**Background**

Hobby pilots and travellers want a small camera drone that they can carry in a jacket pocket or day bag and fly within minutes. We need a folding-arm brushless quadcopter with a camera for this market. It flies with our existing remote, which has a screen. The remote, charger and carrying case are not part of this job.

**Goals**

- Hover for 15 minutes on one charge in calm air.
- Lift at least 1.5 times its own weight at the battery's nominal voltage, so that it can climb and hold against a light wind.
- Film in 1080p through a 120° lens, which the pilot can tilt in flight from level to straight down.
- Hold its position indoors and outdoors.
- Sense obstacles on all four sides.
- Fold and unfold by hand, without tools. The arms must stay open in flight.
- Let the user change the battery by hand and charge it outside the drone.
- Carry lights that the pilot can see from below.

**Constraints**

- Take-off mass under 250 g with battery, the limit of the lightest class of drones.
- Folded size at most 165 x 110 x 65 mm, with the blades fitted.
- Control and video on 2.4 GHz, to suit the remote. Charging from any USB-C supply.
- Flown in dry weather at 5 to 35 °C, from flat ground.
- A blocked rotor must switch off by itself, and the remote must be able to stop all four.
- 100,000 drones a year.

The maker is a toy and consumer-electronics factory. It has a toolroom, machining, presses, plastics moulding, printing and painting, and assembly lines. Suppliers nearby offer die casting, springs, rubber, plating, circuit boards, cells, motors and modules.

## Design

Sizes are in mm. The origin lies on the floor amid the four rotors, with the nose toward +y and z up.

**What flight and the pocket demand**

1. **Loads.** I design for 183 g, or 1.8 N, which is 0.45 N a rotor in hover. The controller caps the rotors at 13,000 rpm against an estimated 9,200 in hover, so a rotor lifts at most 0.45 × (13,000/9,200)² = 0.9 N. At 84 mm from its hinge that is 76 N mm, which sizes the hinges. Motor torque tries to swing the arm about the same hinge, with 10 mN m at peak.

2. **Rotors of 112 mm.** Hover takes about 4 mN m a rotor, so the shafts need 4 × 0.004 × 963 rad/s = 15 W, and the whole drone 24 W. Rotors of 80 mm would allow shorter arms, but hover power rises as the diameter falls: 15 W becomes 21 W and the total about 30 W. A 6.7 Wh cell would then last 13 minutes. The larger discs still pass 36 mm apart, front to rear.

3. **Direct drive.** Each rotor sits on a bought 1504 outrunner of 5,000 rpm a volt, with two ball bearings. At 13,000 rpm it gives about 8 mN m, above its rated 7 and below its peak of 10. That suits climbs, not minutes.

**Getting four arms past each other**

4. **Two levels.** The front arms fold back 100° and the rear arms forward 120°, so they overlap along most of the body. On one level they would cross, so one arm on each side would have to lie wholly outside the other. Its 11.4 mm shank would start beyond the other's motor seat, at x 42, which makes 107 mm across before its own motor and blades are counted; on two levels it is 95 mm. I therefore put the rear arms low, at z 5.9, and the front arms high, at z 25.9. The rear arms fold first. Their blades reach z 23.9, just under the deck at 24.5.

5. **Blades that fold too.** Each blade swings on a shoulder screw 5.1 mm from the shaft. Spin throws it out; stowed, both blades lie along the arm. A heel on the blade meets the motor bell, so that a folded blade can't ride up on it. The blades are moulded nylon, which takes knocks by bending.

6. **Hinges.** Each arm's eye turns on a 3.8 mm post with 0.15 mm of play. A ring 11.4 mm across lies under the eye, and a lip of the piece above bears on the arm's root. Between them they have about 12 mm of lever, so full thrust puts about 7 N on the lip. A wall of the body stops the arm at both ends.

7. **Steel detents.** A stainless leaf clicks into one of two notches in each eye. I estimate 50 mN m, five times the motor's peak torque. A moulded finger would save a piece, but it would sit loaded for life and creep.

8. **Wires through the hinge.** Three phase wires and two light wires leave each eye beside its post. A slack bow takes the fold, and a bead of glue on the deck keeps the movement from the solder joints.

**Filling a short body**

9. **One thick cell, far aft.** Camera, servo and GPS weigh down the nose. A 12 x 30 x 40 mm cell of 1.8 Ah has its centre at y -24. A flatter cell 60 mm long from the same rear end would have its centre 10 mm further forward and move the balance by 28 × 10/183 = 1.5 mm the wrong way.

10. **A pack that slides out at the tail.** The board and turret fill the space above, so the pack runs in a tunnel under the deck. A thumb latch holds it, and a rib in the floor keys it. Two brass blades enter its socket. It has its own USB-C charger.

11. **Main board over the pack.** The 32 x 68 mm board carries the processor, radio and four motor bridges. It floats on silicone grommets for the sake of its inertial sensor. I estimate 2 W of loss and 35 K over the air in hover, so each flank of the top shell has five vent slots.

12. **Camera drive by gears.** A servo on the tilt axis would need 13.5 mm beside the pod, where the hull's outside is only 8.3 mm away. It lies on the deck instead and drives the pod through 26 and 30 teeth. For 90° of tilt it turns 104°. Its 15 mN m becomes 17 at the pod, which weighs 5 g and hangs near its axis.

13. **Obstacle sensors on top.** In the flanks they would have arms and rotors in their field of view. In a turret their ports start at z 47.5, above the front blades at 43.9. A black baffle separates emitters from receivers, and a rib across the forward port keeps that beam off the shell.

14. **Holding position.** A downward flow camera serves indoors and a GPS and compass module outdoors. The battery wires rise 23 mm behind the compass and cross on the way, so that their fields largely cancel.

**Making 100,000 a year**

- Body, arms, covers, pod and pack: injection-moulded ABS, mostly 1.0 to 1.2 mm thick. Thread-forming screws hold directly in it.
- Lenses and turret window: moulded polycarbonate, clear to light and to infrared.
- Tilt gears: moulded acetal on nylon.
- Detent leaves and battery contacts: stamped from strip.
- Cell liner, foam pads and tape: die-cut.
- Boards: etched and reflowed.
- Bought: motors, servo, cell, camera, flow camera, video module, GPS, switch, battery socket, grommets and screws.

**Assembly, from the hull upward**

1. Put contacts, rear leaves and rear arms into the hull. Fit the shoulders, each with a screw up through its hinge post.
2. Add the camera pod, then the deck frame, which closes the pod's bearings. Screw it to the shoulders and glue the rear arms' wires in its slots.
3. Fit servo, main board and GPS to the deck.
4. Fit front leaves and arms. Glue down their wires, solder phase and battery wires from above and plug in the rest.
5. Close the top shell, with its turret, by six screws from below. Two of them are reached through the battery tunnel.
6. Fit the belly cover with the video module and flow camera, then the blades. Slide in the pack.

In service, a blade needs one screw and the belly cover two. A front arm means opening the top shell, freeing its wires from the glue and unsoldering three of them. A rear arm also means taking out the main board, which covers two screws, and lifting the deck.

**Check against the brief**

- Mass under 250 g: met, 183 g.
- Hover for 15 minutes: to be tested. It takes 24 W × 0.25 h = 6.0 of the cell's 6.7 Wh, which leaves little for wind or age. Before release the cell's discharge curve at 7 A must show those 6.0 Wh, or the pack needs a larger cell.
- Lift of 1.5 times the weight: to be tested. An estimated 12,400 rpm at 3.7 V gives (12,400/9,200)² = 1.8. The front rotors carry 7% more than the average, which brings it down to 1.7.
- Folded size: met, 148 x 95 x 56 against 165 x 110 x 65.
- Camera with 1080p, 120° and tilt from level to straight down: met by the bought module and 90° of travel. Filming isn't shown, as nothing aboard stores the picture: either the remote records 1080p, which the buyer must tell us, or the video module needs a memory card.
- Holding position: to be tested.
- Obstacles on four sides: to be tested. I expect the front to see a white wall from only 0.6 m, the others from 1 m.
- Folding by hand, and arms that stay open: to be tested, since the detent torque is an estimate.
- Battery change by hand, and charging outside the drone: met. At 0.5 A a charge takes about 4 hours. That any USB-C supply will do is to be tested, once the pack's board has a 5.1 kΩ resistor on each CC pin. These aren't in the model yet.
- Lights seen from below: one sits under each arm. Whether they show by day is to be tested; if not, they need brighter LEDs.
- 2.4 GHz link to the remote: to be tested.
- Dry weather at 5 to 35 °C: to be tested. The board would reach about 70 °C on the hottest day. How warm the cell gets beneath it, and what it yields at 5 °C, is still to be worked out. Nothing is sealed.
- Rotor cut-off and remote stop: provided in the motor controllers and to be tested. There is no fuse, so a bridge that fails closed could heat a blocked motor and its wires until they burn. Each bridge must get a fuse of its own before release.
- 100,000 a year: the processes suit it, but the pace isn't shown. Mould cavities and assembly time, with 65 screws and 12 phase wires a drone, must be worked out.

Other trade-offs:

- The centre of mass lies about 5 mm ahead of the rotors' centre, so the front rotors lift 15% more than the rear.
- Hinge play lets an arm rock by about 0.7°, which is 1 mm at the motor. A stowed rear blade may touch the deck, only 0.6 mm above it. This stays open: the hinge needs less play or the deck a recess.
- The lowest screw heads stand only 2.1 mm off the ground, which is why it needs a flat place to start from.

design.py (build123d, millimetres) builds the pieces and their assembly, and ends with product, the parts list, where each made piece names the folder of its shop programs. Its other words: bodies: what moves as one, the first standing still; joins: how the copies of a body hold; joints: a tree, each at 0 in the pose drawn; after: joints that move first; holds_by: the pair that keeps a setting, or hand, or load; stops: copies that meet at the end of a range; couples: gears, screws, belts and cables; cables: drawn only; order: each copy with the way it comes from, and how far; show: about six seconds of the product at work; comes_out: pulls right out; bends: pressed aside as the other moves; in_place: wound, tied or threaded where it sits; limbs: a latch, tab or flap that bends as part of its piece; yearly: how many are made in a year; spec: the ratings, loads, sizes and flows of such a product; drives: what moves each axis; tools: tool points with their payload; balances: it walks, flies, swims or balances. Part 1 of 3:

FILE: design.py
"""Folding-arm brushless camera drone. The nose points to +y; the origin lies on the floor amid the four rotors."""

import math
from collections import namedtuple
from functools import cache

from build123d import *


WALL, THIN, DRAFT, SHUT_OFF = 1.2, 1.0, 1.0, 3.0  # SHUT_OFF: draft where steel closes on steel
PLAY, FOLD_PLAY = 0.2, 0.15  # between moulded pieces that move on each other; in the greased hinges of the arms

# Levels above the floor
BELLY, DECK, RIM, CROWN, HEIGHT = 4.5, 24.5, 34.0, 44.0, 56.0
FLOOR, DECK_TOP = BELLY + WALL, DECK + WALL

# Keyhole plan of the body: arcs from the nose as (radius, heading at their end)
NOSE_Y, TAIL_Y, WAIST = 95.7, -32.1, 20.5
HEAD_ARCS = [(36, 30), (22, 59), (40, 81), (74, 102), (15, 133)]

# Screws: thread, pilot, clearance hole, boss, room for the head
Screw = namedtuple("Screw", "d length head head_h pilot clear boss room")
SMALL = Screw(1.4, 5, 2.7, 1.16, 1.1, 1.7, 3.2, 3.1)
SHORT = SMALL._replace(length=4)
LONG = Screw(1.7, 14, 3.2, 1.41, 1.35, 2.0, 3.8, 3.7)
MOTOR_SCREW = Screw(1.6, 3, 3.2, 1.3, 1.25, 1.9, 0, 3.6)

# Top shell
SHELL_WALL, SHELL_STEP, SIDE_R, SIDE_SUNK, CREASE_R = 1.2, 0.15, 11.0, 0.6, 2.5
CROWN_Y, CROWN_ALONG_R, CROWN_ACROSS_R = 5.0, 850, 190
RECESS_Y, RECESS_Z, RECESS_TILT, RECESS_RISE = 60.7, 39.6, 5.6, 3.4
RECESS_FLOOR = [(10.1, 0, 4.2), (13.9, 40, 1)]  # right-hand corners, from the floor's rear edge
RECESS_MOUTH = [(11.7, -4.7, 7.0), (22.6, 40, 1)]
OVAL_Y, OVAL_W, OVAL_L, OVAL_GAP, OVAL_SINK = 44.8, 9.1, 18.3, 0.25, 1.0
CLIP_W, CLIP_Z, BARB = 4.6, 35.2, 0.35
BUTTON_Y, BUTTON_D, BUTTON_SLIT, BUTTON_NECK, BUTTON_ROOT_Y, BUTTON_DISH = 2.2, 8.0, 0.7, 3.5, -3.3, 6.4
VENT_X, VENT_Y, VENT_W, VENT_L, VENT_SINK = 16.9, -19.3, 3.8, 22.4, 0.7
VENT_COUNT, VENT_PITCH, VENT_SLOT, VENT_SLANT = 5, 3.3, 1.0, 22
VENT_Z, VENT_FALL, VENT_BEVEL = 40.9, 3.8, 20  # middle of the trough's mouth, its fall across the flank, slope of its sides
TOWERS = [(s * 15.3, y) for y in (30.5, 58.5) for s in (1, -1)]
TAIL_SCREWS, TAIL_SINK = [(s * 3.8, -46.3) for s in (1, -1)], 0.8  # their heads are sunk clear of the pack
BOSS_JOINT_Z = 32.5
LUGS = [(-4.0, WAIST), (18.0, WAIST), (-35.0, 20.3), (66.0, 31.4)]  # y and half width of the rim

# Turret
TURRET_Y, TURRET_FOOT_R, TURRET_R, TURRET_SEAT = -21.8, 13.5, 12.2, 41.9
TAB_HALF, TAB_BACK, TAB_R = 11.8, 14.6, 1.6
TURRET_DECK, WINDOW_W, WINDOW_H, WINDOW_RIM = 47.5, 8.0, 6.2, 0.9
SENSOR_Z = 1.3  # emitters lie under the sensor board and receivers on top of it
BAFFLE_H, BAFFLE_LIP, PORT_W, PORT_H = 3.05, 0.75, 4.0, 1.8  # the black ring that screens one from the other, and its ports for the emitters
SHADE_Y, SHADE_H = 11.0, 1.0  # a rib across the forward port keeps that emitter's light off the top shell
TURRET_SCREWS = [(0, 8.2), (0, -8.2)]
CAP_SCREWS = [(5.0, 5.3), (-5.0, -5.3)]
SENSOR_BOARD_D, SMALL_BOARD_T, TURRET_SLOT = 19.4, 0.8, (11.0, 5.6, 1.0)

# Deck frame
FRAME_DRAFT, FRAME_EDGE_R, CHIN_Y, CHIN_R = 3.0, 1.5, 84.0, 17.0
BOARD_HALF, BOARD_Y0, BOARD_Y1, BOARD_Z, BOARD_T = 16.0, -41.0, 27.0, 29.0, 1.0
BOARD_HOLES = [(s * 12.8, y) for y in (BOARD_Y0 + 3.4, BOARD_Y1 - 3.4) for s in (1, -1)]
BOARD_HOLE_D, GROMMET_D, GROMMET_LIP, GROMMET_SQUEEZE = 3.4, 5.0, 0.6, 0.1  # each lip as fitted, and what it is squeezed by
BOARD_SCREW, BOARD_SHOULDER_D = SHORT._replace(head=5.0, head_h=0.9), 2.4
SWITCH_W, SWITCH_BODY_H, SWITCH_H, SWITCH_TRAVEL, SWITCH_GAP = 4.5, 2.6, 5.0, 0.25, 0.2
SWITCH_Y, TONGUE_T, TONGUE_ROOT = BUTTON_Y + 1.8, 0.95, (4.5, 2.5)  # the shell is thinned round the tongue's root, by half width and length
ESC_YS, PHASE_PITCH, PHASE_X, PHASE_DROP = (11.6, -19.6), 5.7, 14.5, 0.4  # front and rear bridges, and their solder pads
BATTERY_PADS, ANTENNA_PAD = [(3.6, 24.2), (8.0, 24.2)], (6.6, -38.6)
SOCKETS = {"servo": (-4.6, 23.2), "GPS": (-4.2, 17.5), "video": (5.0, 17.5), "turret": (3.8, -26.9),
           "front right": (6.7, 4.0), "front left": (-6.7, 4.0), "rear right": (12.2, -31.6), "rear left": (-12.2, -31.6)}
GPS_Y, GPS_W, GPS_TAPE = 47.0, 16.0, 1.0
LEAD_SLOT, BATTERY_SLOT = (5.0, 29.5, 37.0), (1.9, 9.9, 22.0, 26.4)  # half width, from y, to y; from x, to x, from y, to y
ANCHOR_W, ANCHOR_T, ANCHOR_L, ANCHOR_COVER, LEAD_PITCH = 6.2, 3.0, 2.6, 1.0, 0.82  # the bead of glue round an arm's five wires; from its back to their middle
REAR_ANCHOR, FRONT_ANCHOR = (17.4, -23.4, DECK), (10.3, 34.4, 33.2)  # where the wires enter it
REAR_LEAD_SLOT = (REAR_ANCHOR[0] + ANCHOR_COVER - ANCHOR_T, REAR_ANCHOR[0] + ANCHOR_COVER, REAR_ANCHOR[1] - ANCHOR_W / 2, REAR_ANCHOR[1] + ANCHOR_W / 2)

# Lower hull and belly cover
HULL_HALF, HULL_DRAFT, HULL_EDGE_R, HULL_BACK = 19.3, 1.5, 3.0, -41.8
BAY_HALF, BAY_Y, CHEEK_R = 11.0, 62.0, 10.2
BULKHEAD_YS, BULKHEAD_T, BULKHEAD_TOP = (16.4, 21.0), 1.4, 13.6  # two slotted walls hold the battery contacts in line
GUIDE_T, GUIDE_TOP, SILL_HALF, SILL_BACK = 1.2, 21.0, 14.5, -46.3  # the tunnel's side walls, and the sill behind its mouth
HATCH_HALF, HATCH_Y, HATCH_L = 11.0, 39.5, 24.0
HATCH_SCREWS = [(0, HATCH_Y + s * 14.7) for s in (1, -1)]
FLOW_SCREWS, FLOW_Z = [(s * 6.8, HATCH_Y) for s in (1, -1)], 9.5
VIDEO_SCREWS, VIDEO_Z = [(s * 7.2, HATCH_Y - s * 8.4) for s in (1, -1)], 13.5

# Shoulders: corners of the right one as (x, y, radius)
SHOULDER = [(14.0, -42.6, 0), (21.0, -41.3, 3), (33.0, -30.3, 3), (34.6, -19.8, 3.5), (14.0, -5.2, 0)]
SHOULDER_SLOPE, SHOULDER_RIDGE, SHOULDER_FRONT, SHOULDER_ROOF = 28, 19.6, -9.0, 1.4
LOUVRE = [(23.9, -31.0, 1.2), (26.0, -32.4, 1.4), (29.9, -28.2, 1.2), (30.3, -20.6, 1.0), (26.0, -17.5, 1.4), (23.9, -18.6, 1.2)]
LOUVRE_SINK, LOUVRE_AT, LOUVRE_PITCH, LOUVRE_BAR, LOUVRE_SLIT = 0.9, (27.0, -24.8), 3.6, 0.9, 0.7
SHOULDER_SCREW, SHOULDER_BOSS_TOP = (14.0, -31.0), 26.3  # its boss stands in a cup of the deck
FRONT_LIP, REAR_LIP = [(30.1, 46.2), (30.65, 53.6)], [(26.5, -35.45), (31.6, -30.75)]  # ends of the lips that bear on an arm's root against thrust

# Arms. Each is drawn along x from its pivot, with the shank offset toward +y; it folds toward -y.
ARM_W, ARM_H, ROOT_H, COVER_T, ARM_EDGE_R, ARM_DRAFT = 11.4, 7.8, 7.0, 1.1, 1.6, 1.5
SEAT_R, SEAT_H, SCOOP_R = 10.1, 4.4, 12.2
EYE_R, POST_D, HUB_D, NOTCH, NOTCH_LIP_R, NOTCH_LEAD = 6.2, 3.8, 6.1, 0.6, 0.4, 0.8
ARM_SCREWS, LIGHT_X, LIGHT_PEGS = (31.0, 61.0), 46.0, 7.6
FOOT_SCREW_R, FOOT_SCREW_ANGLE, FOOT_BOSS_TOP, MOTOR_GRIP = 6.3, 60, 5.6, 1.4
ROOT_RIBS, WIRE_NOTCH = (10.2, 13.4, 16.6), (-1.2, 2.6, 2.45)  # the notch's middle from the shank's, its width and its top
EYE_WEBS, EYE_TOP = (70, 125, 178), 1.7  # webs from the hub to the eye's wall, clear of the leads; thickness of the eye's top
LIGHT_PADS = [(-4.2, 0), (4.2, 0)]
LIGHT_L, LIGHT_W, LENS_L, LENS_W, LENS_TOP, PEG_D = 19.0, 6.4, 12.0, 4.8, 2.2, 1.3
Arm = namedtuple("Arm", "pivot rotor sweep hand fold z inner outer crease")
FRONT = Arm((24, 47), (104, 74), 16.5, 1, 100, DECK_TOP + PLAY,
            ((3.9, -2.6, 3), 11.4), (16.5, (7.8, 7.0, 3)), (17.2, 35))
REAR = Arm((26, -27), (95, -74), -30.5, -1, 120, FLOOR + PLAY,
           (None, 11.5), (14.5, (8.0, 4.7, 7)), (18.0, 47))
EAR_TOP = REAR.z + ARM_H + 0.3

# Detent leaf of 1.4310 +C1300, stress relieved: 11 N/mm, 0.05 N m at the greased hinge, 830 MPa at most out of the notch
LEAF_T, LEAF_W, LEAF_L, LEAF_BEND_R, LEAF_BEND, LEAF_FLAT, LEAF_Z, LEAF_PRELOAD = 0.3, 5.5, 23.8, 1.2, 45, 0.8, 0.9, 0.55
LEAF_RISE = (2 * LEAF_BEND_R + LEAF_T) * (1 - math.cos(math.radians(LEAF_BEND))) + LEAF_FLAT * math.sin(math.radians(LEAF_BEND))
LEAF_BACK = EYE_R - NOTCH - LEAF_PRELOAD + LEAF_RISE + LEAF_T  # from the pivot to the leaf's far face
LEAF_SPAN, LEAF_KEEPER = 22.0, 8.0  # between its supports; from its middle to the pins that hold it down

# 1504 outrunner and blades
BELL_D, MOTOR_H, BELL_WINDOW_R, WIDE_SPOKE, NARROW_SPOKE = 19.0, 9.7, 7.6, 3.6, 1.7
BLADE_PIVOT, BALANCE_HOLE, BELL_PLATE = 5.1, 7.4, 2.0
MOTOR_BASE, MOTOR_PCD, MOTOR_SPIGOT, SHAFT_D, MOTOR_BEARING = 1.7, 9.0, 5.2, 1.5, (4.0, 2.0)
MOTOR_HOLES = [(MOTOR_PCD / 2 * math.cos(a), MOTOR_PCD / 2 * math.sin(a)) for a in map(math.radians, (0, 120, 240))]
BLADE_ROOT_D, BLADE_ROOT_T, BLADE_PIN_D, BLADE_LAND, BLADE_CAMBER = 5.6, 1.6, 2.3, 0.5, 0.04
HEEL_R, HEEL_ANGLE, HEEL_D, HEEL_L, HEEL_DROP = 10.2, -8, 1.4, 2.8, 1.5  # the heel meets the bell's flank either way, so a folded blade can't ride up on it
HEEL_TURN = math.degrees(math.acos((((BELL_D + HEEL_D) / 2) ** 2 - BLADE_PIVOT ** 2 - HEEL_R ** 2) / (2 * BLADE_PIVOT * HEEL_R)))
BLADE_SWING = [round(s * HEEL_TURN - HEEL_ANGLE, 1) for s in (-1, 1)]
# Station from the pivot, leading edge, trailing edge, height, pitch angle, thickness
BLADE_ROWS = [(1.6, 1.9, -1.9, 0.8, 2, 1.4), (5, 2.5, -2.7, 1.1, 7, 1.4), (9, 3.9, -4.9, 1.7, 16, 1.4), (15, 5.3, -7.5, 1.4, 19, 1.3),
              (22, 5.6, -8.2, 1.3, 17, 1.2), (30, 5.1, -7.3, 1.3, 14.5, 1.1), (38, 4.2, -6.1, 1.3, 12.5, 1.0), (44, 3.2, -5.1, 1.3, 11, 0.9),
              (48, 1.9, -4.4, 1.3, 10, 0.85), (51, -0.4, -3.4, 1.2, 9.5, 0.8)]

# Camera pod and tilt drive
TILT_Y, TILT_Z, TILT_RANGE = 72.0, 15.0, 90
POD_HALF, POD_H, POD_FRONT, POD_BACK, PIN_D, PIN_BORE, PIN_HEX = 10.7, 15.0, 9.0, 6.5, 5.0, 2.6, 4.0
POD_SCREWS, LENS_D = [(7.2, 3.2), (-7.2, -3.2)], 7.0
CAMERA_BACK, CAMERA_PAD, CAMERA_SQUEEZE = 0.6, (5.0, 8.0, 2.0), 0.65  # behind the pod's joint; two pins press a foam pad onto it, which holds the camera on its seat
MODULE, PINION_TEETH, WHEEL_TEETH, GEAR_X, GEAR_W, BACKLASH = 0.5, 26, 30, 12.9, 2.8, 0.08
SERVO_Z = TILT_Z + MODULE * (PINION_TEETH + WHEEL_TEETH) / 2
SERVO_T, SERVO_Y0, SERVO_Y1, SERVO_X0, SERVO_X1, SPLINE_D = 2 * (SERVO_Z - DECK_TOP), TILT_Y - 10.5, TILT_Y + 3.3, -4.0, 9.5, 3.9
SERVO_SCREWS = [(1.5, SERVO_Y0 - 2.9), (1.5, SERVO_Y1 + 2.9)]

# Battery pack round a 123040 cell, which lies as far aft as the tail allows
PACK_HALF, PACK_FRONT, PACK_TAIL_R, PACK_NOSE_R, PACK_Z0, PACK_SPLIT, PACK_Z1 = 16.4, 13.7, 20.2, 3.0, FLOOR + PLAY, 13.5, 23.0
PACK_LIFT, PACK_OVERRUN = 0.2, 0.5  # the pack's play under the deck's rails; from its nose to the stops
CELL, CELL_CIRCUIT, CELL_BACK, CELL_Z, CELL_PAD = (30.0, 40.0, 12.0), (26.0, 2.0, 8.0), -44.4, 9.0, (20.0, 30.0, 1.5)  # the protection circuit is taped to its front
CELL_Y, CELL_FRONT = CELL_BACK + CELL[1] / 2, CELL_BACK + CELL[1] + CELL_CIRCUIT[1]
BAY_PLAY, BAY_WALL, LINER_T = (0.3, 0.6), 1.1, 0.3  # behind and ahead of the cell; the walls there; the liner that shuts the latch out of the cell's bay
LINER_Z = CELL_Z - LINER_T
KEY_X, KEY_W, KEY_TOP, KEY_START, KEY_PLAY = 12.3, 1.1, 7.3, -36.0, 0.35  # a rib on the right of the tunnel's floor, and its groove in the pack
LATCH_W, LATCH_T, LATCH_ROOT, LATCH_CATCH, LATCH_TIP, LATCH_DEPTH, LATCH_SWING = 19.0, (1.4, 1.0), -29.0, -43.0, -47.2, 0.8, 4.6  # 5 N on its pad
THUMB_W, THUMB_Y, THUMB_RIBS, THUMB_PITCH, NAIL_LIP, NAIL_LIP_R = 10.0, -38.4, 5, 2.0, 2.0, 18.6
WELD_W, WELD_SUNK, WELD_RIDGE, WELD_SLOPE = 0.8, 0.15, 0.4, 30  # the seam's groove; the energy director, which holds the lid 0.25 proud until it melts into it
PACK_BOARD, PACK_BOARD_Z = (14.6, PACK_FRONT - 14.1, PACK_FRONT - 1.4), 9.2  # half width, from y, to y
USB_X, SOCKET_X, SOCKET_W, SOCKET_L, SOCKET_H, SOCKET_FUNNEL, CONTACT_PITCH = -7.0, 7.0, 9.0, 7.0, 3.4, 0.7, 4.0
CELL_TABS_Y, THERMISTOR_PAD = PACK_BOARD[1] + 3.2, (-9.4, PACK_BOARD[1] + 1.8)
CONTACT_T, CONTACT_Z, CONTACT_W, CONTACT_TIP, CONTACT_HOLE = 1.0, 10.6, 2.2, PACK_FRONT - 5.2, (24.1, 11.4, 1.3)
CONTACT_XS = [SOCKET_X + s * CONTACT_PITCH / 2 for s in (1, -1)]  # plus, minus

CUT, KEEP = Mode.SUBTRACT, Mode.INTERSECT
ON_BASE = (Align.CENTER, Align.CENTER, Align.MIN)
SIDES = (1, -1)


# Outlines. A plan is a list of circles (x, y, radius), counter-clockwise, joined by their tangents; a negative radius is a hollow.

def lean(height, degrees=DRAFT):
    return abs(height) * math.tan(math.radians(degrees))


def polar(r, degrees):
    return r * math.cos(math.radians(degrees)), r * math.sin(math.radians(degrees))


def normals(plan):
    """The outward direction of the straight that follows each circle."""
    return [math.atan2(b[1] - a[1], b[0] - a[0]) - math.acos(max(-1, min(1, (a[2] - b[2]) / math.dist(a[:2], b[:2]))))
            for a, b in zip(plan, plan[1:] + plan[:1])]


def sketch(plan, z=0.0, inset=0.0):
    """The plan as a face at height z, drawn in by inset."""
    if len(plan) == 1:
        return Face(Wire.make_circle(plan[0][2] - inset, Plane(origin=(*plan[0][:2], z))))
    ways, arcs = normals(plan), []
    for (x, y, r), a, b in zip(plan, ways[-1:] + ways, ways):
        turn = (b - a) % math.tau if r > 0 else -((a - b) % math.tau) if r < 0 else math.remainder(b - a, math.tau)
        kept = max(r - inset, 0.2) if r > 0 else min(r - inset, -0.2) if r < 0 else 0
        shift = (r - inset - kept) / math.cos(turn / 2) if kept != r - inset else 0
        centre = Vector(x + shift * math.cos(a + turn / 2), y + shift * math.sin(a + turn / 2), z)
        arcs.append([centre + Vector(math.cos(t), math.sin(t)) * kept for t in (a, a + turn / 2, a + turn)])
    edges = []
    for (start, middle, end), (following, _, _) in zip(arcs, arcs[1:] + arcs[:1]):
        touching = (following - end).length < 1e-4
        if (end - start).length > 1e-6:
            edges.append(Edge.make_three_point_arc(start, middle, following if touching else end))
        if not touching:
            edges.append(Edge.make_line(end, following))
    return Face(Wire(edges))


def corners(points):
    """The plan of a polygon whose corners (x, y, radius) are rounded."""
    ways, plan = normals([(p[0], p[1], 0) for p in points]), []
    for p, a, b in zip(points, ways[-1:] + ways, ways):
        turn = math.remainder(b - a, math.tau)
        r = math.copysign(p[2], turn) if len(p) > 2 else 0
        plan.append((p[0] - r / math.cos(turn / 2) * math.cos(a + turn / 2), p[1] - r / math.cos(turn / 2) * math.sin(a + turn / 2), r))
    return plan


def block(x0, x1, y0, y1, r=0.0):
    (x0, x1), (y0, y1) = sorted((x0, x1)), sorted((y0, y1))
    return corners([(x0, y0, r), (x1, y0, r), (x1, y1, r), (x0, y1, r)])


def centred(x, y, w, l, r=0.0):
    return block(x - w / 2, x + w / 2, y - l / 2, y + l / 2, r)


def stadium(x, y, width, length, degrees=90):
    dx, dy = polar((length - width) / 2, degrees)
    return [(x - dx, y - dy, width / 2), (x + dx, y + dy, width / 2)]


def discs(places, d):
    return [[(x, y, d / 2)] for x, y in places]


def flipped(plan):
    return [(-p[0], *p[1:]) for p in reversed(plan)]


def both(plan):
    return [plan, flipped(plan)]


# Features, made in the part that is being built

def drafted(plan, root, tip, draft=DRAFT, inset=0.0):
    """A solid with the plan at height root, which narrows toward height tip."""
    if not draft:
        return Solid.extrude(sketch(plan, root, inset), (0, 0, tip - root))
    return Solid.make_loft([sketch(plan, root, inset).outer_wire(), sketch(plan, tip, inset + lean(tip - root, draft)).outer_wire()], ruled=True)


def pads(plans, root, tip, draft=DRAFT, inset=0.0, mode=Mode.ADD):
    add([drafted(plan, root, tip, draft, inset) for plan in plans], mode=mode)


def pockets(plans, mouth, bottom, draft=DRAFT, inset=0.0):
    pads(plans, mouth, bottom, draft, inset, CUT)


def windows(plans, z0, z1, inset=0.0):
    extrude([sketch(plan, z0, inset) for plan in plans], z1 - z0, dir=(0, 0, 1), mode=CUT)


def bosses(places, d, root, tip, draft=DRAFT):
    """Round bosses that are d across at their tip."""
    pads(discs(places, d + 2 * lean(tip - root, draft)), root, tip, draft)


def pilots(places, screw, mouth, bottom):
    """Holes for thread-forming screws, with a lead-in."""
    way = math.copysign(1, bottom - mouth)
    pockets(discs(places, screw.pilot + 0.04), mouth, bottom, 0.5)
    pockets(discs(places, screw.pilot + 0.6), mouth - 0.05 * way, mouth + 0.35 * way, 45)


def side_view(points, x0, x1):
    """A prism across the body, from corners (y, z, radius)."""
    return Plane.YZ * drafted(corners(points), x0, x1, 0)


def front_view(points, y0, y1):
    """A prism along the body, from corners (x, z, radius)."""
    return Plane.XZ * drafted(corners(points), -y0, -y1, 0)


def lowest(shape):
    return shape.faces().sort_by(Axis.Z)[0].edges()


def highest(shape):
    return shape.faces().sort_by(Axis.Z)[-1].edges()


def body_plan():
    """The keyhole: tail, hollow of the neck, and the head's arcs to the nose."""
    x, y, heading, arcs = 0.0, NOSE_Y, 0, []
    for r, end in HEAD_ARCS:
        arcs.append((x - polar(r, heading)[1], y - polar(r, heading)[0], r))
        x, y, heading = arcs[-1][0] + polar(r, end)[1], arcs[-1][1] + polar(r, end)[0], end
    neck = (x - WAIST) / (1 - polar(1, heading)[1])
    right = [(WAIST + neck, y + polar(neck, heading)[0], -neck), *arcs[:0:-1]]
    return [(0, TAIL_Y, WAIST), *right, arcs[0], *flipped(right)]


BODY = body_plan()


# Top shell and what it carries

@cache
def crown(sunk=0.0):
    """All that lies under the doubly curved top, lowered by sunk."""
    half, sag = 40, 40 ** 2 / (2 * CROWN_ACROSS_R)
    with BuildPart() as dome:
        for y in (-65, -10, 45, 100):
            z = CROWN - sunk - (y - CROWN_Y) ** 2 / (2 * CROWN_ALONG_R)
            with BuildSketch(Plane.XZ.offset(-y)):
                with BuildLine():
                    Bezier((-half, z - sag), (0, z + sag), (half, z - sag))
                    Polyline((half, z - sag), (half, z - 25), (-half, z - 25), (-half, z - sag))
                make_face()
        loft()
    return dome.part


@cache
def pillow(sunk=0.0):
    """The keyhole with its rounded flank."""
    top = RIM - SIDE_SUNK + SIDE_R - sunk
    with BuildPart() as flank:
        extrude(sketch(BODY, RIM - 4, SHELL_STEP + sunk), top - RIM + 4, dir=(0, 0, 1))
        fillet(highest(flank), SIDE_R - sunk)
    return flank.part


def nose_recess(grown):
    rings = [sketch(corners(half + flipped(half)), z - grown, -grown * 0.35).outer_wire() for half, z in ((RECESS_FLOOR, 0), (RECESS_MOUTH, RECESS_RISE))]
    return Pos(0, RECESS_Y, RECESS_Z) * Rot(-RECESS_TILT, 0, 0) * Solid.make_loft(rings, ruled=True)


def turret_plan(y=0.0):
    """The turret's foot: a circle with a square tab behind."""
    hollow = (TAB_HALF + 1, y - math.sqrt((TURRET_FOOT_R + 1) ** 2 - (TAB_HALF + 1) ** 2), -1)
    right = [(TAB_HALF - TAB_R, y - TAB_BACK + TAB_R, TAB_R), hollow]
    return [*right, (0, y, TURRET_FOOT_R), *flipped(right)]


OVAL = stadium(0, OVAL_Y, OVAL_W, OVAL_L)
CLIP_X = OVAL_W / 2 - BARB + 0.1  # the faces that the oval panel's legs lie against


def vent_troughs(sunk):
    """The bevelled trough on each flank; with sunk, the swell behind it."""
    if sunk:
        return [drafted(plan, CROWN, RIM - 4, 0.6, -0.05 - sunk * 0.7) for plan in both(stadium(VENT_X, VENT_Y, VENT_W, VENT_L))]
    mouth = stadium(VENT_X + lean(VENT_FALL / 2, VENT_BEVEL), VENT_Y, VENT_W, VENT_L)
    return [drafted(plan, CROWN, VENT_Z - VENT_FALL, VENT_BEVEL, -lean(CROWN - VENT_Z, VENT_BEVEL)) for plan in both(mouth)]


@cache
def shell_skin(sunk=0.0):
    """The top shell's outer body; with sunk, the room under it."""
    with BuildPart() as skin:
        add(pillow(sunk))
        add(crown(sunk), mode=KEEP)
        if not sunk:
            fillet(highest(skin), CREASE_R)
        add(nose_recess(sunk), mode=CUT)
        pockets([turret_plan(TURRET_Y)], CROWN + 1, TURRET_SEAT - sunk, 2, -0.5 - sunk * 0.8)
        for trough in vent_troughs(sunk):
            add(trough - pillow(VENT_SINK + sunk * 0.8), mode=CUT)
        add(drafted(OVAL, CROWN + 1, RIM, 0, -OVAL_GAP - sunk * 0.8) - crown(OVAL_SINK + sunk * 0.9), mode=CUT)
    return skin.part


def leaf_ends(arm):
    return [(s * (arm.pivot[0] - LEAF_BACK + LEAF_T / 2), arm.pivot[1] + t * LEAF_KEEPER) for s in SIDES for t in SIDES]


def posts(arm):
    return [(s * arm.pivot[0], arm.pivot[1]) for s in SIDES]


def lip(ends):
    return [(x, y, THIN / 2) for x, y in ends]


def make_top_shell():
    eye_top = FRONT.z + ROOT_H + FOLD_PLAY
    with BuildPart() as fittings:
        bosses(TOWERS + TAIL_SCREWS, LONG.boss, CROWN, BOSS_JOINT_Z)
        bosses(posts(FRONT), HUB_D, CROWN, eye_top, 0.6)
        bosses(leaf_ends(FRONT), 1.8, CROWN, FRONT.z + LEAF_Z + LEAF_W + PLAY)
        bosses([(0, SWITCH_Y)], 1.9, CROWN, BOARD_Z + BOARD_T + SWITCH_H + SWITCH_GAP)
        pads([block(s * CLIP_X, s * (CLIP_X + 1.2), OVAL_Y - CLIP_W / 2 - 0.6, OVAL_Y + CLIP_W / 2 + 0.6) for s in SIDES], CROWN, CLIP_Z, 0.6)
        pads([block(s * (half - 1.3), s * (half - 3.4), y - 0.6, y + 0.6) for y, half in LUGS for s in SIDES], CROWN, RIM - 1.8, 0.6)
        pads(both(lip(FRONT_LIP)), CROWN, RIM, inset=-lean(CROWN - RIM) - 0.1)
        add(shell_skin(SHELL_WALL / 2), mode=KEEP)
    with BuildPart() as cores:  # the bosses are cored to the wall
        pads(discs(TOWERS + TAIL_SCREWS, LONG.pilot + 0.04), BOSS_JOINT_Z, CROWN, 0.5)
        pads(discs(posts(FRONT), POST_D + 0.1), eye_top, CROWN, 0.6)
        add(shell_skin(SHELL_WALL), mode=KEEP)
    with BuildPart() as shell:
        add(shell_skin())
        split(bisect_by=Plane.XY.offset(RIM))
        add(shell_skin(SHELL_WALL), mode=CUT)
        add(fittings.part)
        pads(both(lip(FRONT_LIP)), RIM + 0.1, eye_top)
        pockets(discs(TOWERS + TAIL_SCREWS, LONG.pilot + 0.6), BOSS_JOINT_Z - 0.05, BOSS_JOINT_Z + 0.35, 45)
        add(cores.part, mode=CUT)
        pockets(discs(posts(FRONT), POST_D + 0.7), eye_top - 0.05, eye_top + 0.35, 45)
        # Vents: five slanted slots in the trough on each flank
        slots = [stadium(VENT_X, VENT_Y - 0.2 + (k - VENT_COUNT // 2) * VENT_PITCH, VENT_SLOT, VENT_W + 0.1, -VENT_SLANT) for k in range(VENT_COUNT)]
        windows([plan for slot in slots for plan in both(slot)], RIM - 1, CROWN)
        # Power button: a dished tongue, freed by a keyhole slit, that bends at its thinned neck until its stem clicks the switch
        pockets([block(-TONGUE_ROOT[0], TONGUE_ROOT[0], BUTTON_ROOT_Y - TONGUE_ROOT[1], BUTTON_Y - BUTTON_DISH / 2 - 0.2, 1)], CROWN - 2, CROWN - TONGUE_T - 0.1, 0)
        pockets([block(-BUTTON_NECK / 2 - 0.4, BUTTON_NECK / 2 + 0.4, BUTTON_ROOT_Y - 1, BUTTON_Y - BUTTON_DISH / 2 - 0.2)], CROWN - 2, CROWN - TONGUE_T, 0)
        with BuildSketch(Plane.XY.offset(CROWN - 2)):
            for grown, mode in ((BUTTON_SLIT, Mode.ADD), (0, CUT)):
                with Locations((0, BUTTON_Y)):
                    Circle(BUTTON_D / 2 + grown, mode=mode)
                    Rectangle(BUTTON_NECK + 2 * grown, BUTTON_Y - BUTTON_ROOT_Y, align=(Align.CENTER, Align.MAX), mode=mode)
        extrude(amount=3, mode=CUT)
        pockets(discs([(0, BUTTON_Y)], BUTTON_DISH + 0.8), CROWN + 0.2, CROWN - 0.25, 50)
        # Slots for the oval panel's legs
        windows([block(s * (CLIP_X - 1.7), s * CLIP_X, OVAL_Y - CLIP_W / 2 - PLAY, OVAL_Y + CLIP_W / 2 + PLAY) for s in SIDES], CROWN - 4, CROWN)
        # Turret screws and lead
        windows(discs([(x, TURRET_Y + y) for x, y in TURRET_SCREWS], SMALL.clear) + [centred(0, TURRET_Y, *TURRET_SLOT)], CROWN - 4, CROWN)
    return shell.part


def make_oval_panel():
    with BuildPart() as legs:
        for s in SIDES:
            leg = [(CLIP_X - 1.15, CROWN), (CLIP_X - 1.15, CLIP_Z - 1.5), (CLIP_X - 0.3, CLIP_Z - 1.5), (CLIP_X + BARB, CLIP_Z - 0.4),
                   (CLIP_X + BARB, CLIP_Z - 0.25), (CLIP_X - 0.05, CLIP_Z + 0.03), (CLIP_X - 0.05, CROWN)]  # the barb's sloping back takes up the scatter
            leg[1] = (leg[1][0] + lean(CROWN - CLIP_Z, 0.6), leg[1][1])
            add(front_view(leg if s > 0 else flipped(leg), OVAL_Y - CLIP_W / 2, OVAL_Y + CLIP_W / 2))
        pads([centred(0, OVAL_Y, 2 * OVAL_W, CLIP_W - 0.02)], CROWN, CLIP_Z - 2, 0.6, mode=KEEP)
        add(crown(OVAL_SINK / 2), mode=KEEP)
    with BuildPart() as panel:
        extrude(sketch(OVAL, RIM), CROWN - RIM, dir=(0, 0, 1))
        add(crown(), mode=KEEP)
        add(crown(OVAL_SINK), mode=CUT)
        add(legs.part)
    return panel.part


TURRET_RISE = TURRET_DECK - TURRET_SEAT
CAP_H = HEIGHT - TURRET_DECK
WINDOW_R = TURRET_R - 1.3
PANES = [centred(0, 0, WINDOW_W, 3 * TURRET_R), centred(0, 0, 3 * TURRET_R, WINDOW_W)]
KEY_H = SENSOR_Z + SMALL_BOARD_T
WINDOW_KEYS = [stadium(0, 0, 2.85, 3 * TURRET_R, a) for a in (45, 135)]
PORTS = [centred(0, 0, PORT_W, 3 * TURRET_R), centred(0, 0, 3 * TURRET_R, PORT_W)]


def turret_cone(sunk):
    slope = math.degrees(math.atan2(TURRET_FOOT_R - TURRET_R - 0.2, TURRET_RISE - 1.1))
    return drafted([(0, 0, TURRET_FOOT_R - 0.1 + lean(1.1, slope))], 0, TURRET_RISE - sunk, slope, sunk)


def port_shade():
    """The rib in the forward port, flush with the baffle's outside."""
    with BuildPart() as shade:
        pads([block(-PORT_W / 2, PORT_W / 2, SHADE_Y, TURRET_FOOT_R)], TURRET_RISE, TURRET_RISE + SHADE_H, SHUT_OFF, 0.1)
        pads([[(0, 0, TURRET_R)]], TURRET_RISE, TURRET_RISE + SHADE_H, 1.5, mode=KEEP)
    return shade.part


def make_turret_base():
    with BuildPart() as base:
        add(turret_cone(0))
        pads([turret_plan()], 0, TURRET_RISE, 0, mode=KEEP)
        pads([turret_plan()], 0, 1.1, 0)
        add(turret_cone(1.1), mode=CUT)
        bosses(TURRET_SCREWS, SMALL.boss, TURRET_RISE - 0.5, 0)
        pilots(TURRET_SCREWS, SMALL, 0, TURRET_RISE - 1.1)
        bosses(CAP_SCREWS, SMALL.room + 1.9, TURRET_RISE - 0.1, TURRET_RISE + SENSOR_Z)
        pockets(discs(CAP_SCREWS, SMALL.room), TURRET_RISE - 1.2, TURRET_RISE + SENSOR_Z - 1.1)
        windows(discs(CAP_SCREWS, SMALL.clear) + [centred(0, 0, *TURRET_SLOT)], 1, TURRET_RISE + KEY_H)
        # Four keys that set the baffle
        with BuildSketch(Plane.XY.offset(TURRET_RISE)):
            with PolarLocations(WINDOW_R - THIN / 2, 4, 45):
                Rectangle(THIN, 2.4)
        extrude(amount=SENSOR_Z)
        add(port_shade())
    return base.part


def make_turret_cap():
    with BuildPart() as cap:
        pads([[(0, 0, TURRET_R)]], 0, CAP_H, 1.5)
        fillet(highest(cap), 0.6)
        pockets([[(0, 0, TURRET_R - 1.1)]], 0, CAP_H - WALL, 1.5)
        pockets(PANES, 0, WINDOW_H, SHUT_OFF)
        bosses(CAP_SCREWS, SMALL.boss, CAP_H - 0.5, KEY_H)
        pilots(CAP_SCREWS, SMALL, KEY_H, CAP_H - WALL)
    return cap.part


def turret_ring(z0, z1, pane_top, pane_r):
    """A ring inside the cap, with four blocks that fill its openings."""
    with BuildPart() as panes:
        pads(PANES, z0, pane_top, SHUT_OFF, 0.1 + lean(z0, SHUT_OFF))
        pads([[(0, 0, pane_r)]], z0, pane_top + 0.05, 1.5, lean(z0, 1.5), KEEP)
    with BuildPart() as ring:
        pads([[(0, 0, WINDOW_R + 0.1)]], z0, z1, 1.5, lean(z0, 1.5))
        add(panes.part)
    return ring.part


def make_turret_baffle():
    """Its lip laps the sensor board's edge, and its sills stand out past the panes, so the emitters' light leaves by the ports alone."""
    with BuildPart() as baffle:
        add(turret_ring(0, BAFFLE_H, BAFFLE_H, TURRET_R))
        pockets([[(0, 0, WINDOW_R - THIN + 0.05)]], 0, KEY_H + 0.05, 1.5)
        windows([[(0, 0, WINDOW_R - THIN + 0.05 - BAFFLE_LIP)]], KEY_H, BAFFLE_H)
        pockets(WINDOW_KEYS, 0, SENSOR_Z + PLAY, SHUT_OFF)
        pockets(PORTS, 0, PORT_H, SHUT_OFF)
    return baffle.part


def make_turret_window():
    with BuildPart() as window:
        add(turret_ring(BAFFLE_H, WINDOW_H + WINDOW_RIM, WINDOW_H - 0.1, TURRET_R - 0.6))
        pockets([[(0, 0, WINDOW_R - THIN + 0.05)]], 0, CAP_H, 1.5)
    return window.part


def make_sensor_board():
    with BuildPart() as board:
        Cylinder(SENSOR_BOARD_D / 2, SMALL_BOARD_T, align=ON_BASE)
        with Locations(*[(x, y, SMALL_BOARD_T) for x, y in CAP_SCREWS]):
            Hole(SMALL.clear / 2)
    return board.part


# Arms

def arm_axis(arm):
    """The rotor's place in the arm's own frame: reach and offset."""
    x, y, _ = Vector(Vector(*arm.rotor) - Vector(*arm.pivot)).rotate(Axis.Z, -arm.sweep)
    return x, y * arm.hand


def arm_plan(arm, eye=EYE_R):
    reach, offset = arm_axis(arm)
    half, blend, sweep = ARM_W / 2, 0.6, 6.0
    throat = reach - math.sqrt((SEAT_R + blend) ** 2 - (half + blend) ** 2)
    plan = [(0, 0, eye), arm.inner[0], (arm.inner[1], offset - half - sweep, -sweep), (throat, offset - half - blend, -blend), (reach, offset, SEAT_R),
            (throat, offset + half + blend, -blend), (arm.outer[0], offset + half + sweep, -sweep), arm.outer[1]]
    return [circle for circle in plan if circle]


def arm_point(arm, x, y, folded=0):
    """Where a point of the right-hand arm lies in the body's plan."""
    p = Vector(x, y * arm.hand).rotate(Axis.Z, arm.sweep - arm.hand * folded)
    return arm.pivot[0] + p.X, arm.pivot[1] + p.Y


def arm_gap(arm):
    """The opening that the right-hand arm swings in. Its two straight sides are the open and the folded stop."""
    plan, (_, offset) = arm_plan(arm), arm_axis(arm)
    k = -2 if arm is FRONT else -1
    (x, y, r), way = plan[k], normals(plan)[k]
    stop = [(x + r * math.cos(way) + t * math.sin(way), y + r * math.sin(way) - t * math.cos(way)) for t in (14, -9)]
    points = [arm_point(arm, *p) for p in stop] + [arm_point(arm, u, offset - ARM_W / 2, arm.fold) for u in (5, 24)] + [arm_point(arm, 30, 0, arm.fold / 2)]
    return corners(points[::arm.hand])


def arm_gaps(arm, top):
    """Both openings as drafted solids, which touch the arm at its lower edge."""
    return [drafted(plan, top, arm.z - PLAY, SHUT_OFF, -lean(top - arm.z - 0.5, SHUT_OFF)) for plan in both(arm_gap(arm))]


@cache
def arm_skin(arm, sunk=0.0):
    """The arm's outer body; with sunk, the wire channel inside it."""
    (reach, offset), (crease_x, crease_slant) = arm_axis(arm), arm.crease
    with BuildPart() as skin:
        pads([arm_plan(arm, EYE_R - sunk / 6)], COVER_T - bool(sunk), ARM_H - sunk, ARM_DRAFT, sunk)
        fillet(highest(skin), ARM_EDGE_R - sunk / 6)
        # The root lies lower than the shank, behind a slanted ramp
        ramp = [(-40, ROOT_H), (-0.7, ROOT_H), (0.7, ARM_H + 0.1), (0.7, ARM_H + 3), (-40, ARM_H + 3)]
        add(Pos(crease_x + sunk / 2, offset, -sunk) * Rot(0, 0, crease_slant) * front_view(ramp, -30, 30), mode=CUT)
        # Motor seat, behind a conical scoop
        with Locations((reach, offset, SEAT_H - sunk)):
            Cone(SEAT_R + 0.3 + sunk / 2, SCOOP_R + 0.5 + sunk * 1.1, ARM_H - SEAT_H + 0.9 + sunk, align=ON_BASE, mode=CUT)
    return skin.part


def arm_screws(arm):
    return [(x, arm_axis(arm)[1]) for x in ARM_SCREWS]


def foot_screws(arm):
    reach, offset = arm_axis(arm)
    return [(reach + x, offset + y) for x, y in (polar(FOOT_SCREW_R, s * FOOT_SCREW_ANGLE) for s in SIDES)]


def light_pegs(offset=0.0, x=0.0):
    return [(x + s * LIGHT_PEGS, offset) for s in SIDES]


SCREW_SEAT = 1.3  # depth of the heads in an arm cover
LEAD_R, LEAD_SLOT_ARC = 3.9, (-165, -65)  # where the leads leave the eye


def eye_slot(z0, z1):
    with BuildPart() as slot:
        with BuildSketch(Plane.XY.offset(z0)):
            SlotArc(Edge.make_circle(LEAD_R, Plane.XY, *LEAD_SLOT_ARC), 1.6)
        extrude(amount=z1 - z0)
    return slot.part


NOTCH_R = LEAF_BEND_R + LEAF_T + 0.1


def notch_turns(arm):
    """Where the detent leaf meets the eye, open and folded."""
    return [180 - arm.hand * arm.sweep + turn for turn in (0, arm.fold)]


def notch_plan():
    """A detent notch on +x, with rounded lips that run out just past the eye."""
    centre, lip_at = EYE_R - NOTCH + NOTCH_R, EYE_R - NOTCH_LIP_R + 0.05
    x = (centre ** 2 + lip_at ** 2 - (NOTCH_R + NOTCH_LIP_R) ** 2) / (2 * centre)
    y = math.sqrt(lip_at ** 2 - x ** 2)
    return [(x, y, -NOTCH_LIP_R), (centre, 0, NOTCH_R), (x, -y, -NOTCH_LIP_R), (EYE_R + 0.1, -3, 0), (EYE_R + 3, 0, 0), (EYE_R + 0.1, 3, 0)]


def detent_notches(arm, z0, z1, draft):
    add([Rot(0, 0, turn) * drafted(notch_plan(), z0, z1, -draft) for turn in notch_turns(arm)], mode=CUT)


@cache
def arm_body(arm):
    reach, offset = arm_axis(arm)
    motor_holes = [(reach + x, offset + y) for x, y in MOTOR_HOLES]
    with BuildPart() as ribs:  # they carry the stops' load to the hub, and pinch the leads against the cover
        pads([centred(x, offset, WALL, 3 * ARM_W) for x in ROOT_RIBS], ROOT_H, COVER_T + 0.1, 0.6)
        pockets([block(0, ARM_SCREWS[0], offset + WIRE_NOTCH[0] - WIRE_NOTCH[1] / 2, offset + WIRE_NOTCH[0] + WIRE_NOTCH[1] / 2)], COVER_T, WIRE_NOTCH[2], 0.6)
        pads([stadium(*polar(EYE_R + 1, a), WALL, 2 * EYE_R - 2, a) for a in EYE_WEBS], ROOT_H, COVER_T + 0.1, 0.6)
        pads([block(-EYE_R, ROOT_RIBS[-1], -ARM_W, ARM_W + offset)], ROOT_H, ROOT_H - EYE_TOP, 0)
        add(arm_skin(arm, WALL / 2), mode=KEEP)
    with BuildPart() as body:
        add(arm_skin(arm))
        # Bevel along the front arm's leading edge and the rear arm's trailing edge
        edge = offset + ARM_W / 2
        add(Solid.make_loft([(Plane.YZ * sketch(corners([(edge - 3 + dy, ARM_H + 0.8), (edge + 0.5 + dy, ARM_H - 2), (edge + 3, ARM_H + 0.8)]), x)).outer_wire()
                             for x, dy in ((arm.outer[0] - 2.5, 1.6), (arm.outer[0] + 7.5, 0), (reach - SEAT_R + 1, 0))], ruled=True), mode=CUT)
        add(arm_skin(arm, WALL), mode=CUT)
        add(ribs.part)
        # Hinge eye with two detent notches and a slot for the leads
        bosses([(0, 0)], HUB_D - 0.1, ROOT_H - 0.5, 0, 0.6)
        pockets(discs([(0, 0)], POST_D + FOLD_PLAY + 2 * lean(ROOT_H, 0.6)), 0, ROOT_H, 0.6)
        pockets(discs([(0, 0)], POST_D + 0.85), 0, 0.3, 45)
        detent_notches(arm, COVER_T - 0.1, ARM_H, 0.6)
        add(eye_slot(ROOT_H - EYE_TOP - 0.1, ARM_H), mode=CUT)
        # Bosses for the cover and pegs for the light
        bosses(arm_screws(arm), SMALL.boss, ARM_H - 0.6, SCREW_SEAT + 0.9)
        pilots(arm_screws(arm), SMALL, SCREW_SEAT + 0.9, ARM_H - 0.95)
        bosses(light_pegs(offset, LIGHT_X), 2.2, ARM_H - 0.6, LENS_TOP + SMALL_BOARD_T + PLAY / 2)
        bosses(light_pegs(offset, LIGHT_X), PEG_D, LENS_TOP + SMALL_BOARD_T + PLAY / 2, COVER_T + 0.2)
        # Motor seat: bosses for the foot's screws, pads that keep the motor's screws off the windings, spigot hole, window for the phases
        bosses(foot_screws(arm), SMALL.boss, SEAT_H - 0.5, COVER_T)
        bosses(foot_screws(arm), SMALL.boss, SEAT_H - 0.5, FOOT_BOSS_TOP)
        pilots(foot_screws(arm), SMALL, COVER_T, FOOT_BOSS_TOP + 0.1)
        bosses(motor_holes, MOTOR_SCREW.head + 0.1, SEAT_H - WALL + 0.1, SEAT_H - MOTOR_GRIP)
        windows(discs([(reach, offset)], MOTOR_SPIGOT + 0.15) + discs(motor_holes, MOTOR_SCREW.clear)
                + [block(reach - 9.2, reach - 4.6, offset - 1.5, offset + 1.5, 0.8)], SEAT_H - MOTOR_GRIP - 0.1, SEAT_H + 0.1)
    return body.part


def foot_plan(arm):
    reach, offset = arm_axis(arm)
    return [(reach, offset, 3.7), (reach + 5.4, offset, 2.9)]


def foot_draft(arm):
    return 3 if arm is FRONT else 9


@cache
def arm_cover(arm):
    reach, offset = arm_axis(arm)
    with BuildPart() as cover:
        extrude(sketch(arm_plan(arm)), COVER_T, dir=(0, 0, 1))
        chamfer(lowest(cover), 0.4)
        with BuildPart(mode=Mode.PRIVATE) as foot:
            pads([foot_plan(arm)], 0.5, -arm.z, foot_draft(arm))
            fillet(lowest(foot), 0.9)
        add(foot.part)
        pockets([foot_plan(arm)], COVER_T + 0.1, -arm.z + WALL, foot_draft(arm), THIN - 0.1)
        # The detent notches run on through the cover, with a cone that leads the leaf in as the arm goes onto its post
        cones = [polar(EYE_R - NOTCH + NOTCH_R, turn) for turn in notch_turns(arm)]
        pockets(discs(cones, 2 * (NOTCH_R + NOTCH_LEAD)), 0, COVER_T, math.degrees(math.atan2(NOTCH_LEAD, COVER_T)))
        # Ribs that set the cover in the channel
        edge = ARM_W / 2 - WALL - 0.15
        pads([block(x - 3, x + 3, offset + s * edge, offset + s * (edge - 0.9)) for x in (22, 37, 68) for s in SIDES], COVER_T, COVER_T + 0.9, 3)
        bosses(arm_screws(arm), SMALL.room + 1.8, COVER_T, SCREW_SEAT + 0.9, 3)
        pockets(discs(arm_screws(arm), SMALL.room), 0, SCREW_SEAT)
        windows(discs(arm_screws(arm) + foot_screws(arm), SMALL.clear) + discs([(0, 0)], HUB_D + 0.1) + [stadium(LIGHT_X, offset, LENS_W + PLAY, LENS_L + PLAY, 0)], -1, 3)
    return cover.part


def handed(shape, hand):
    with BuildPart() as piece:
        add(shape if hand > 0 else shape.mirror(Plane.XZ))
    return piece.part


def make_front_right_arm():
    return handed(arm_body(FRONT), 1)


def make_front_left_arm():
    return handed(arm_body(FRONT), -1)


def make_rear_right_arm():
    return handed(arm_body(REAR), -1)


def make_rear_left_arm():
    return handed(arm_body(REAR), 1)


def make_front_right_cover():
    return handed(arm_cover(FRONT), 1)


def make_front_left_cover():
    return handed(arm_cover(FRONT), -1)


def make_rear_right_cover():
    return handed(arm_cover(REAR), -1)


def make_rear_left_cover():
    return handed(arm_cover(REAR), 1)


def make_light_lens():
    with BuildPart() as lens:
        extrude(sketch(centred(0, 0, LIGHT_L, LIGHT_W, 1.5), COVER_T), LENS_TOP - COVER_T, dir=(0, 0, 1))
        pads([stadium(0, 0, LENS_W, LENS_L, 0)], COVER_T, -0.35, 2)
        fillet(lowest(lens), 0.5)
        pockets([stadium(0, 0, LENS_W - 1.7, LENS_L - 1.7, 0)], LENS_TOP, 0.7, 2)
        windows(discs(light_pegs(), PEG_D + PLAY), 0, LENS_TOP)
    return lens.part


def make_light_board():
    with BuildPart() as board:
        extrude(sketch(centred(0, 0, LIGHT_L, LIGHT_W, 1.0)), SMALL_BOARD_T, dir=(0, 0, 1))
        windows(discs(light_pegs(), PEG_D + PLAY), 0, SMALL_BOARD_T)
    return board.part

def make_detent_leaf():
    """Lies flat on z = 0 along x, with its nose up."""
    r = LEAF_BEND_R + LEAF_T / 2
    nose = 2 * polar(r, LEAF_BEND)[1] + polar(LEAF_FLAT, LEAF_BEND)[0]
    knee = nose - lean(r, LEAF_BEND / 2)
    with BuildPart() as leaf:
        with BuildSketch(Plane.XZ):
            with BuildLine():
                FilletPolyline((-LEAF_L / 2, LEAF_T / 2), (-knee, LEAF_T / 2), (0, LEAF_T / 2 + lean(knee, LEAF_BEND)), (knee, LEAF_T / 2), (LEAF_L / 2, LEAF_T / 2), radius=r)
            trace(line_width=LEAF_T)
        extrude(amount=LEAF_W / 2, both=True)
    return leaf.part


def blade_edges(row):
    """Leading edge, middle and trailing edge of a station's camber line, as (y, z)."""
    _, lead, trail, z, pitch, _ = row
    rise = lean((lead - trail) / 2, pitch)
    return (lead, z + rise), ((lead + trail) / 2, z + BLADE_CAMBER * (lead - trail) * min(pitch / 10, 1)), (trail, z - rise)


@cache
def blade():
    """Turns counter-clockwise, seen from above."""
    sections = []
    for row in BLADE_ROWS:
        top, bottom = ([Vector(row[0], y, z + s * t / 2) for (y, z), t in zip(blade_edges(row), (BLADE_LAND, row[5], BLADE_LAND))] for s in SIDES)
        sections.append(Face(Wire([Edge.make_three_point_arc(*top), Edge.make_line(top[2], bottom[2]),
                                   Edge.make_three_point_arc(*bottom[::-1]), Edge.make_line(bottom[0], top[0])])))
    with BuildPart() as wing:
        loft(sections)
        Cylinder(BLADE_ROOT_D / 2, BLADE_ROOT_T, align=ON_BASE)
        pads([[(*polar(r, HEEL_ANGLE), HEEL_D / 2) for r in (HEEL_R, HEEL_R + HEEL_L)]], BLADE_ROOT_T, -HEEL_DROP, inset=-lean(BLADE_ROOT_T + HEEL_DROP))
        windows(discs([(0, 0)], BLADE_PIN_D + PLAY), -1, BLADE_ROOT_T + 1)
    return wing.part


def make_blade_ccw():
    return handed(blade(), 1)


def make_blade_cw():
    return handed(blade(), -1)


# Deck frame, hull, shoulders and belly cover

def hinge_seat(arm, floor, tip, behind=1.2):
    """For both sides: thrust ring, post, and the slotted pillars that hold the detent leaf."""
    bosses(posts(arm), 2 * EYE_R - 1, floor - 0.1, arm.z, 20)
    pads(discs(posts(arm), POST_D + 2 * lean(ROOT_H, 0.6)), arm.z, tip - 0.4, 0.6)
    pads(discs(posts(arm), POST_D - 2 * lean(tip - 0.4 - arm.z - ROOT_H, 0.6)), tip - 0.4, tip, 35)
    back, y = arm.pivot[0] - LEAF_BACK, arm.pivot[1]
    pillars = [block(back - behind, back + 2.0, y + t * LEAF_SPAN / 2, y + t * (LEAF_L / 2 + 1.3)) for t in SIDES]
    pads([plan for pillar in pillars for plan in both(pillar)], floor - 0.1, arm.z + LEAF_Z + LEAF_W, 0.6)
    pockets(both(centred(back + 0.48, y, 1.04, LEAF_L + 0.3)), arm.z + LEAF_Z + LEAF_W + 0.3, arm.z + LEAF_Z, 0.6)


@cache
def frame_skin(sunk=0.0):
    """The deck frame's outer body; with sunk, the room in it."""
    chin = [(-60, DECK + sunk), (CHIN_Y + lean(CHIN_R, 30), DECK + sunk, CHIN_R - sunk), (CHIN_Y + lean(CHIN_R, 30) + 12, DECK + sunk + lean(12, 60)), (-60, DECK + sunk + lean(12, 60))]
    with BuildPart() as skin:
        pads([BODY], RIM + bool(sunk), DECK - 1, FRAME_DRAFT, sunk - lean(bool(sunk), FRAME_DRAFT))
        add(side_view(chin, -40, 40), mode=KEEP)
        if not sunk:
            fillet([e for e in skin.edges() if e.bounding_box().max.Z < RIM - 1 and abs(e.tangent_at(0.5).Z) < 0.7
                    and not (e.geom_type == GeomType.LINE and abs(e.tangent_at().X) > 0.99)], FRAME_EDGE_R)
    return skin.part


GEAR_SLOT = block(GEAR_X - 0.5, GEAR_X + GEAR_W + 0.6, TILT_Y - 7.4, TILT_Y + 7.4, 0.5)
SHOULDER_SCREWS = [(s * SHOULDER_SCREW[0], SHOULDER_SCREW[1]) for s in SIDES]
SHOULDER_CUP, SHOULDER_CUP_TOP = SMALL.boss + 0.4, SHOULDER_BOSS_TOP + THIN
SKIRT_R = WAIST - 1.5


def make_deck_frame():
    with BuildPart() as frame:
        add(frame_skin())
        add(frame_skin(WALL), mode=CUT)
        pads(both(corners([(22.2, 30.2), (23.4, 30.2), (21.6, 37.0), (20.4, 37.0)])), DECK_TOP - 0.1, RIM, 0.6)  # closes the arm's pocket
        add(arm_gaps(FRONT, RIM + 1), mode=CUT)
        # Tubes for the shell screws, and the front hinges
        bosses(TOWERS + TAIL_SCREWS, LONG.boss + 0.3, DECK_TOP - 0.1, BOSS_JOINT_Z)
        hinge_seat(FRONT, DECK_TOP, RIM + 1.5)
        bosses(TAIL_SCREWS, LONG.room + 1.8, DECK_TOP - 0.1, DECK_TOP + TAIL_SINK)
        pockets(discs(TOWERS + TAIL_SCREWS, LONG.clear + 0.2), DECK, BOSS_JOINT_Z, 0.6)
        pockets(discs(TAIL_SCREWS, LONG.room), DECK, DECK + TAIL_SINK)
        # Bosses for the main board and the servo strap, cups for the shoulders' bosses; a prop backs the board under the power key
        bosses([(0, SWITCH_Y - 0.5)], 2.4, DECK_TOP - 0.1, BOARD_Z - PLAY)
        bosses(BOARD_HOLES, GROMMET_D - 0.8, DECK_TOP - 0.1, BOARD_Z - GROMMET_LIP)
        pilots(BOARD_HOLES, SMALL, BOARD_Z - GROMMET_LIP, DECK - 0.1)
        bosses(SERVO_SCREWS, SMALL.boss, DECK_TOP - 0.1, DECK_TOP + SERVO_T)
        pilots(SERVO_SCREWS, SMALL, DECK_TOP + SERVO_T, DECK_TOP + 0.6)
        bosses(SHOULDER_SCREWS, SHOULDER_CUP + 1.9, DECK_TOP - 0.1, SHOULDER_CUP_TOP)
        pockets(discs(SHOULDER_SCREWS, SHOULDER_CUP), DECK, SHOULDER_BOSS_TOP)
        # A saddle for each front arm's wires
        x, y, z = FRONT_ANCHOR
        pads(both(centred(x + 1.1, y, ANCHOR_W + 4.4, WALL)), DECK_TOP - 0.1, z + 0.6, 0.6)
        pockets(both(centred(x, y, ANCHOR_W, 2 * WALL)), z + 0.6, z - ANCHOR_COVER, 0)
        # Ribs that set the servo and the GPS module
        ribs = [block(SERVO_X0 - 1.1, SERVO_X0 - 0.1, SERVO_Y0 + 2, SERVO_Y1 - 2), block(SERVO_X1 + 0.1, SERVO_X1 + 1.1, SERVO_Y0, SERVO_Y0 + 5)]
        ribs += [block(x, x + 2.2, y, y + s) for x in (SERVO_X0, SERVO_X1 - 4.4) for y, s in ((SERVO_Y0 - 0.1, -1), (SERVO_Y1 + 0.1, 1))]
        ribs += [centred(s * (GPS_W / 2 + 0.7), GPS_Y, 1, 10) for s in SIDES]
        pads(ribs, DECK_TOP - 0.1, DECK_TOP + 2.2)
        # Underneath: a skirt, rails and a cross rib over the pack, lugs in the hull's rim, and tongues that close the pod's bearings and hold the contacts down
        with BuildPart(mode=Mode.PRIVATE) as skirt:
            pads([[(0, TAIL_Y, SKIRT_R)]], DECK + 0.3, PACK_Z1 + PLAY + 0.1)
            pads([[(0, TAIL_Y, SKIRT_R - WALL)]], PACK_Z1, DECK + 0.3, mode=CUT)
            pockets([block(-30, 30, HULL_BACK - 0.6, 0)], PACK_Z1, DECK + 0.3)
        add(skirt.part)
        pads(both(block(9.5, 10.7, HULL_BACK + 2, PACK_FRONT - 6)), DECK + 0.1, PACK_Z1 + PACK_LIFT)
        pads([centred(0, SWITCH_Y, 20, 1.1)], DECK + 0.1, PACK_Z1 + PACK_LIFT + 0.1)
        pads([plan for y in (-3, 20, 45) for plan in both(block(HULL_HALF - WALL - 1.2, HULL_HALF - WALL - 0.15, y - 3, y + 3))], DECK + 0.1, DECK - 1.6, 3)
        pads(both(block(BAY_HALF, BAY_HALF + WALL, TILT_Y - PIN_D / 2 - 0.2, TILT_Y + PIN_D / 2 + 0.2)), DECK + 0.1, TILT_Z + PIN_D / 2 + PLAY / 2)
        pads([centred(SOCKET_X, y, CONTACT_PITCH + 3, BULKHEAD_T) for y in BULKHEAD_YS], DECK + 0.1, BULKHEAD_TOP + 0.05, 0.6)
        windows([block(-LEAD_SLOT[0], LEAD_SLOT[0], *LEAD_SLOT[1:], 2), block(*BATTERY_SLOT, 1.2), GEAR_SLOT, *both(block(*REAR_LEAD_SLOT, 1.0))]
                + [stadium(x, y, 3, 12) for x in (-4, 4) for y in (-28, -10)] + [stadium(-4, 14, 3, 12)] + both(block(10.4, 15.6, 38, 55, 2)), DECK - 0.1, DECK_TOP + 0.1)
        windows(discs(SHOULDER_SCREWS, SMALL.clear), SHOULDER_BOSS_TOP, SHOULDER_CUP_TOP)
    return frame.part


EARS = corners(SHOULDER[1:-1] + [(17.0, -7.3), (-17.0, -7.3)] + flipped(SHOULDER[1:-1]) + [(-17.0, HULL_BACK - 0.2), (17.0, HULL_BACK - 0.2)])
EAR_DRAFT = 3
TUNNEL_HALF = PACK_HALF + 0.3


@cache
def hull_tub(sunk=0.0, draft=HULL_DRAFT):
    """The hull's tub with its two camera cheeks; with sunk, the room in it."""
    top = DECK + bool(sunk)
    with BuildPart() as tub:
        pads([block(-HULL_HALF, HULL_HALF, -20, TILT_Y + CHEEK_R + 0.2)], top, BELLY + sunk, draft, sunk - lean(top - DECK, draft))
        fillet(lowest(tub).sort_by(Axis.Y)[-1], CHEEK_R - sunk)
        fillet([e for e in tub.edges() if abs(e.center().X) > BAY_HALF and e.center().Y > 0 and e.center().Z < top - 0.5], HULL_EDGE_R - sunk)
        pockets([block(-BAY_HALF, BAY_HALF, BAY_Y, NOSE_Y, 1.5)], BELLY - 1, top + 1, 0.6 + draft - HULL_DRAFT, -sunk - lean(DECK - BELLY + 1, 0.6 + draft - HULL_DRAFT))
    return tub.part


@cache
def hull_ears(sunk=0.0):
    with BuildPart() as ears:
        pads([EARS], EAR_TOP + bool(sunk), BELLY + sunk, EAR_DRAFT, sunk - lean(bool(sunk), EAR_DRAFT))
    return ears.part


def hull_openings():
    """What is left open toward the top: the side walls over the shoulders, the tunnel's mouth, the arms' gaps and the pod's bearings."""
    slot = PIN_D / 2 + PLAY / 2
    return [drafted(block(-45, 45, -60, SHOULDER_FRONT + 0.5), DECK + 1, EAR_TOP, SHUT_OFF),
            drafted(block(-TUNNEL_HALF - 1, TUNNEL_HALF + 1, -60, -20), EAR_TOP + 1, FLOOR, SHUT_OFF), *arm_gaps(REAR, EAR_TOP + 1),
            Plane.YZ * drafted([(TILT_Y, TILT_Z, slot), (TILT_Y, DECK + 5, slot + lean(DECK + 5 - TILT_Z, SHUT_OFF))], -BAY_HALF - 2, BAY_HALF + 2, 0)]


TOWER_TOP, REAR_POST_TOP, HATCH_BOSS_TOP = DECK - THIN, REAR.z + ROOT_H + 1.1, BELLY + 4.6
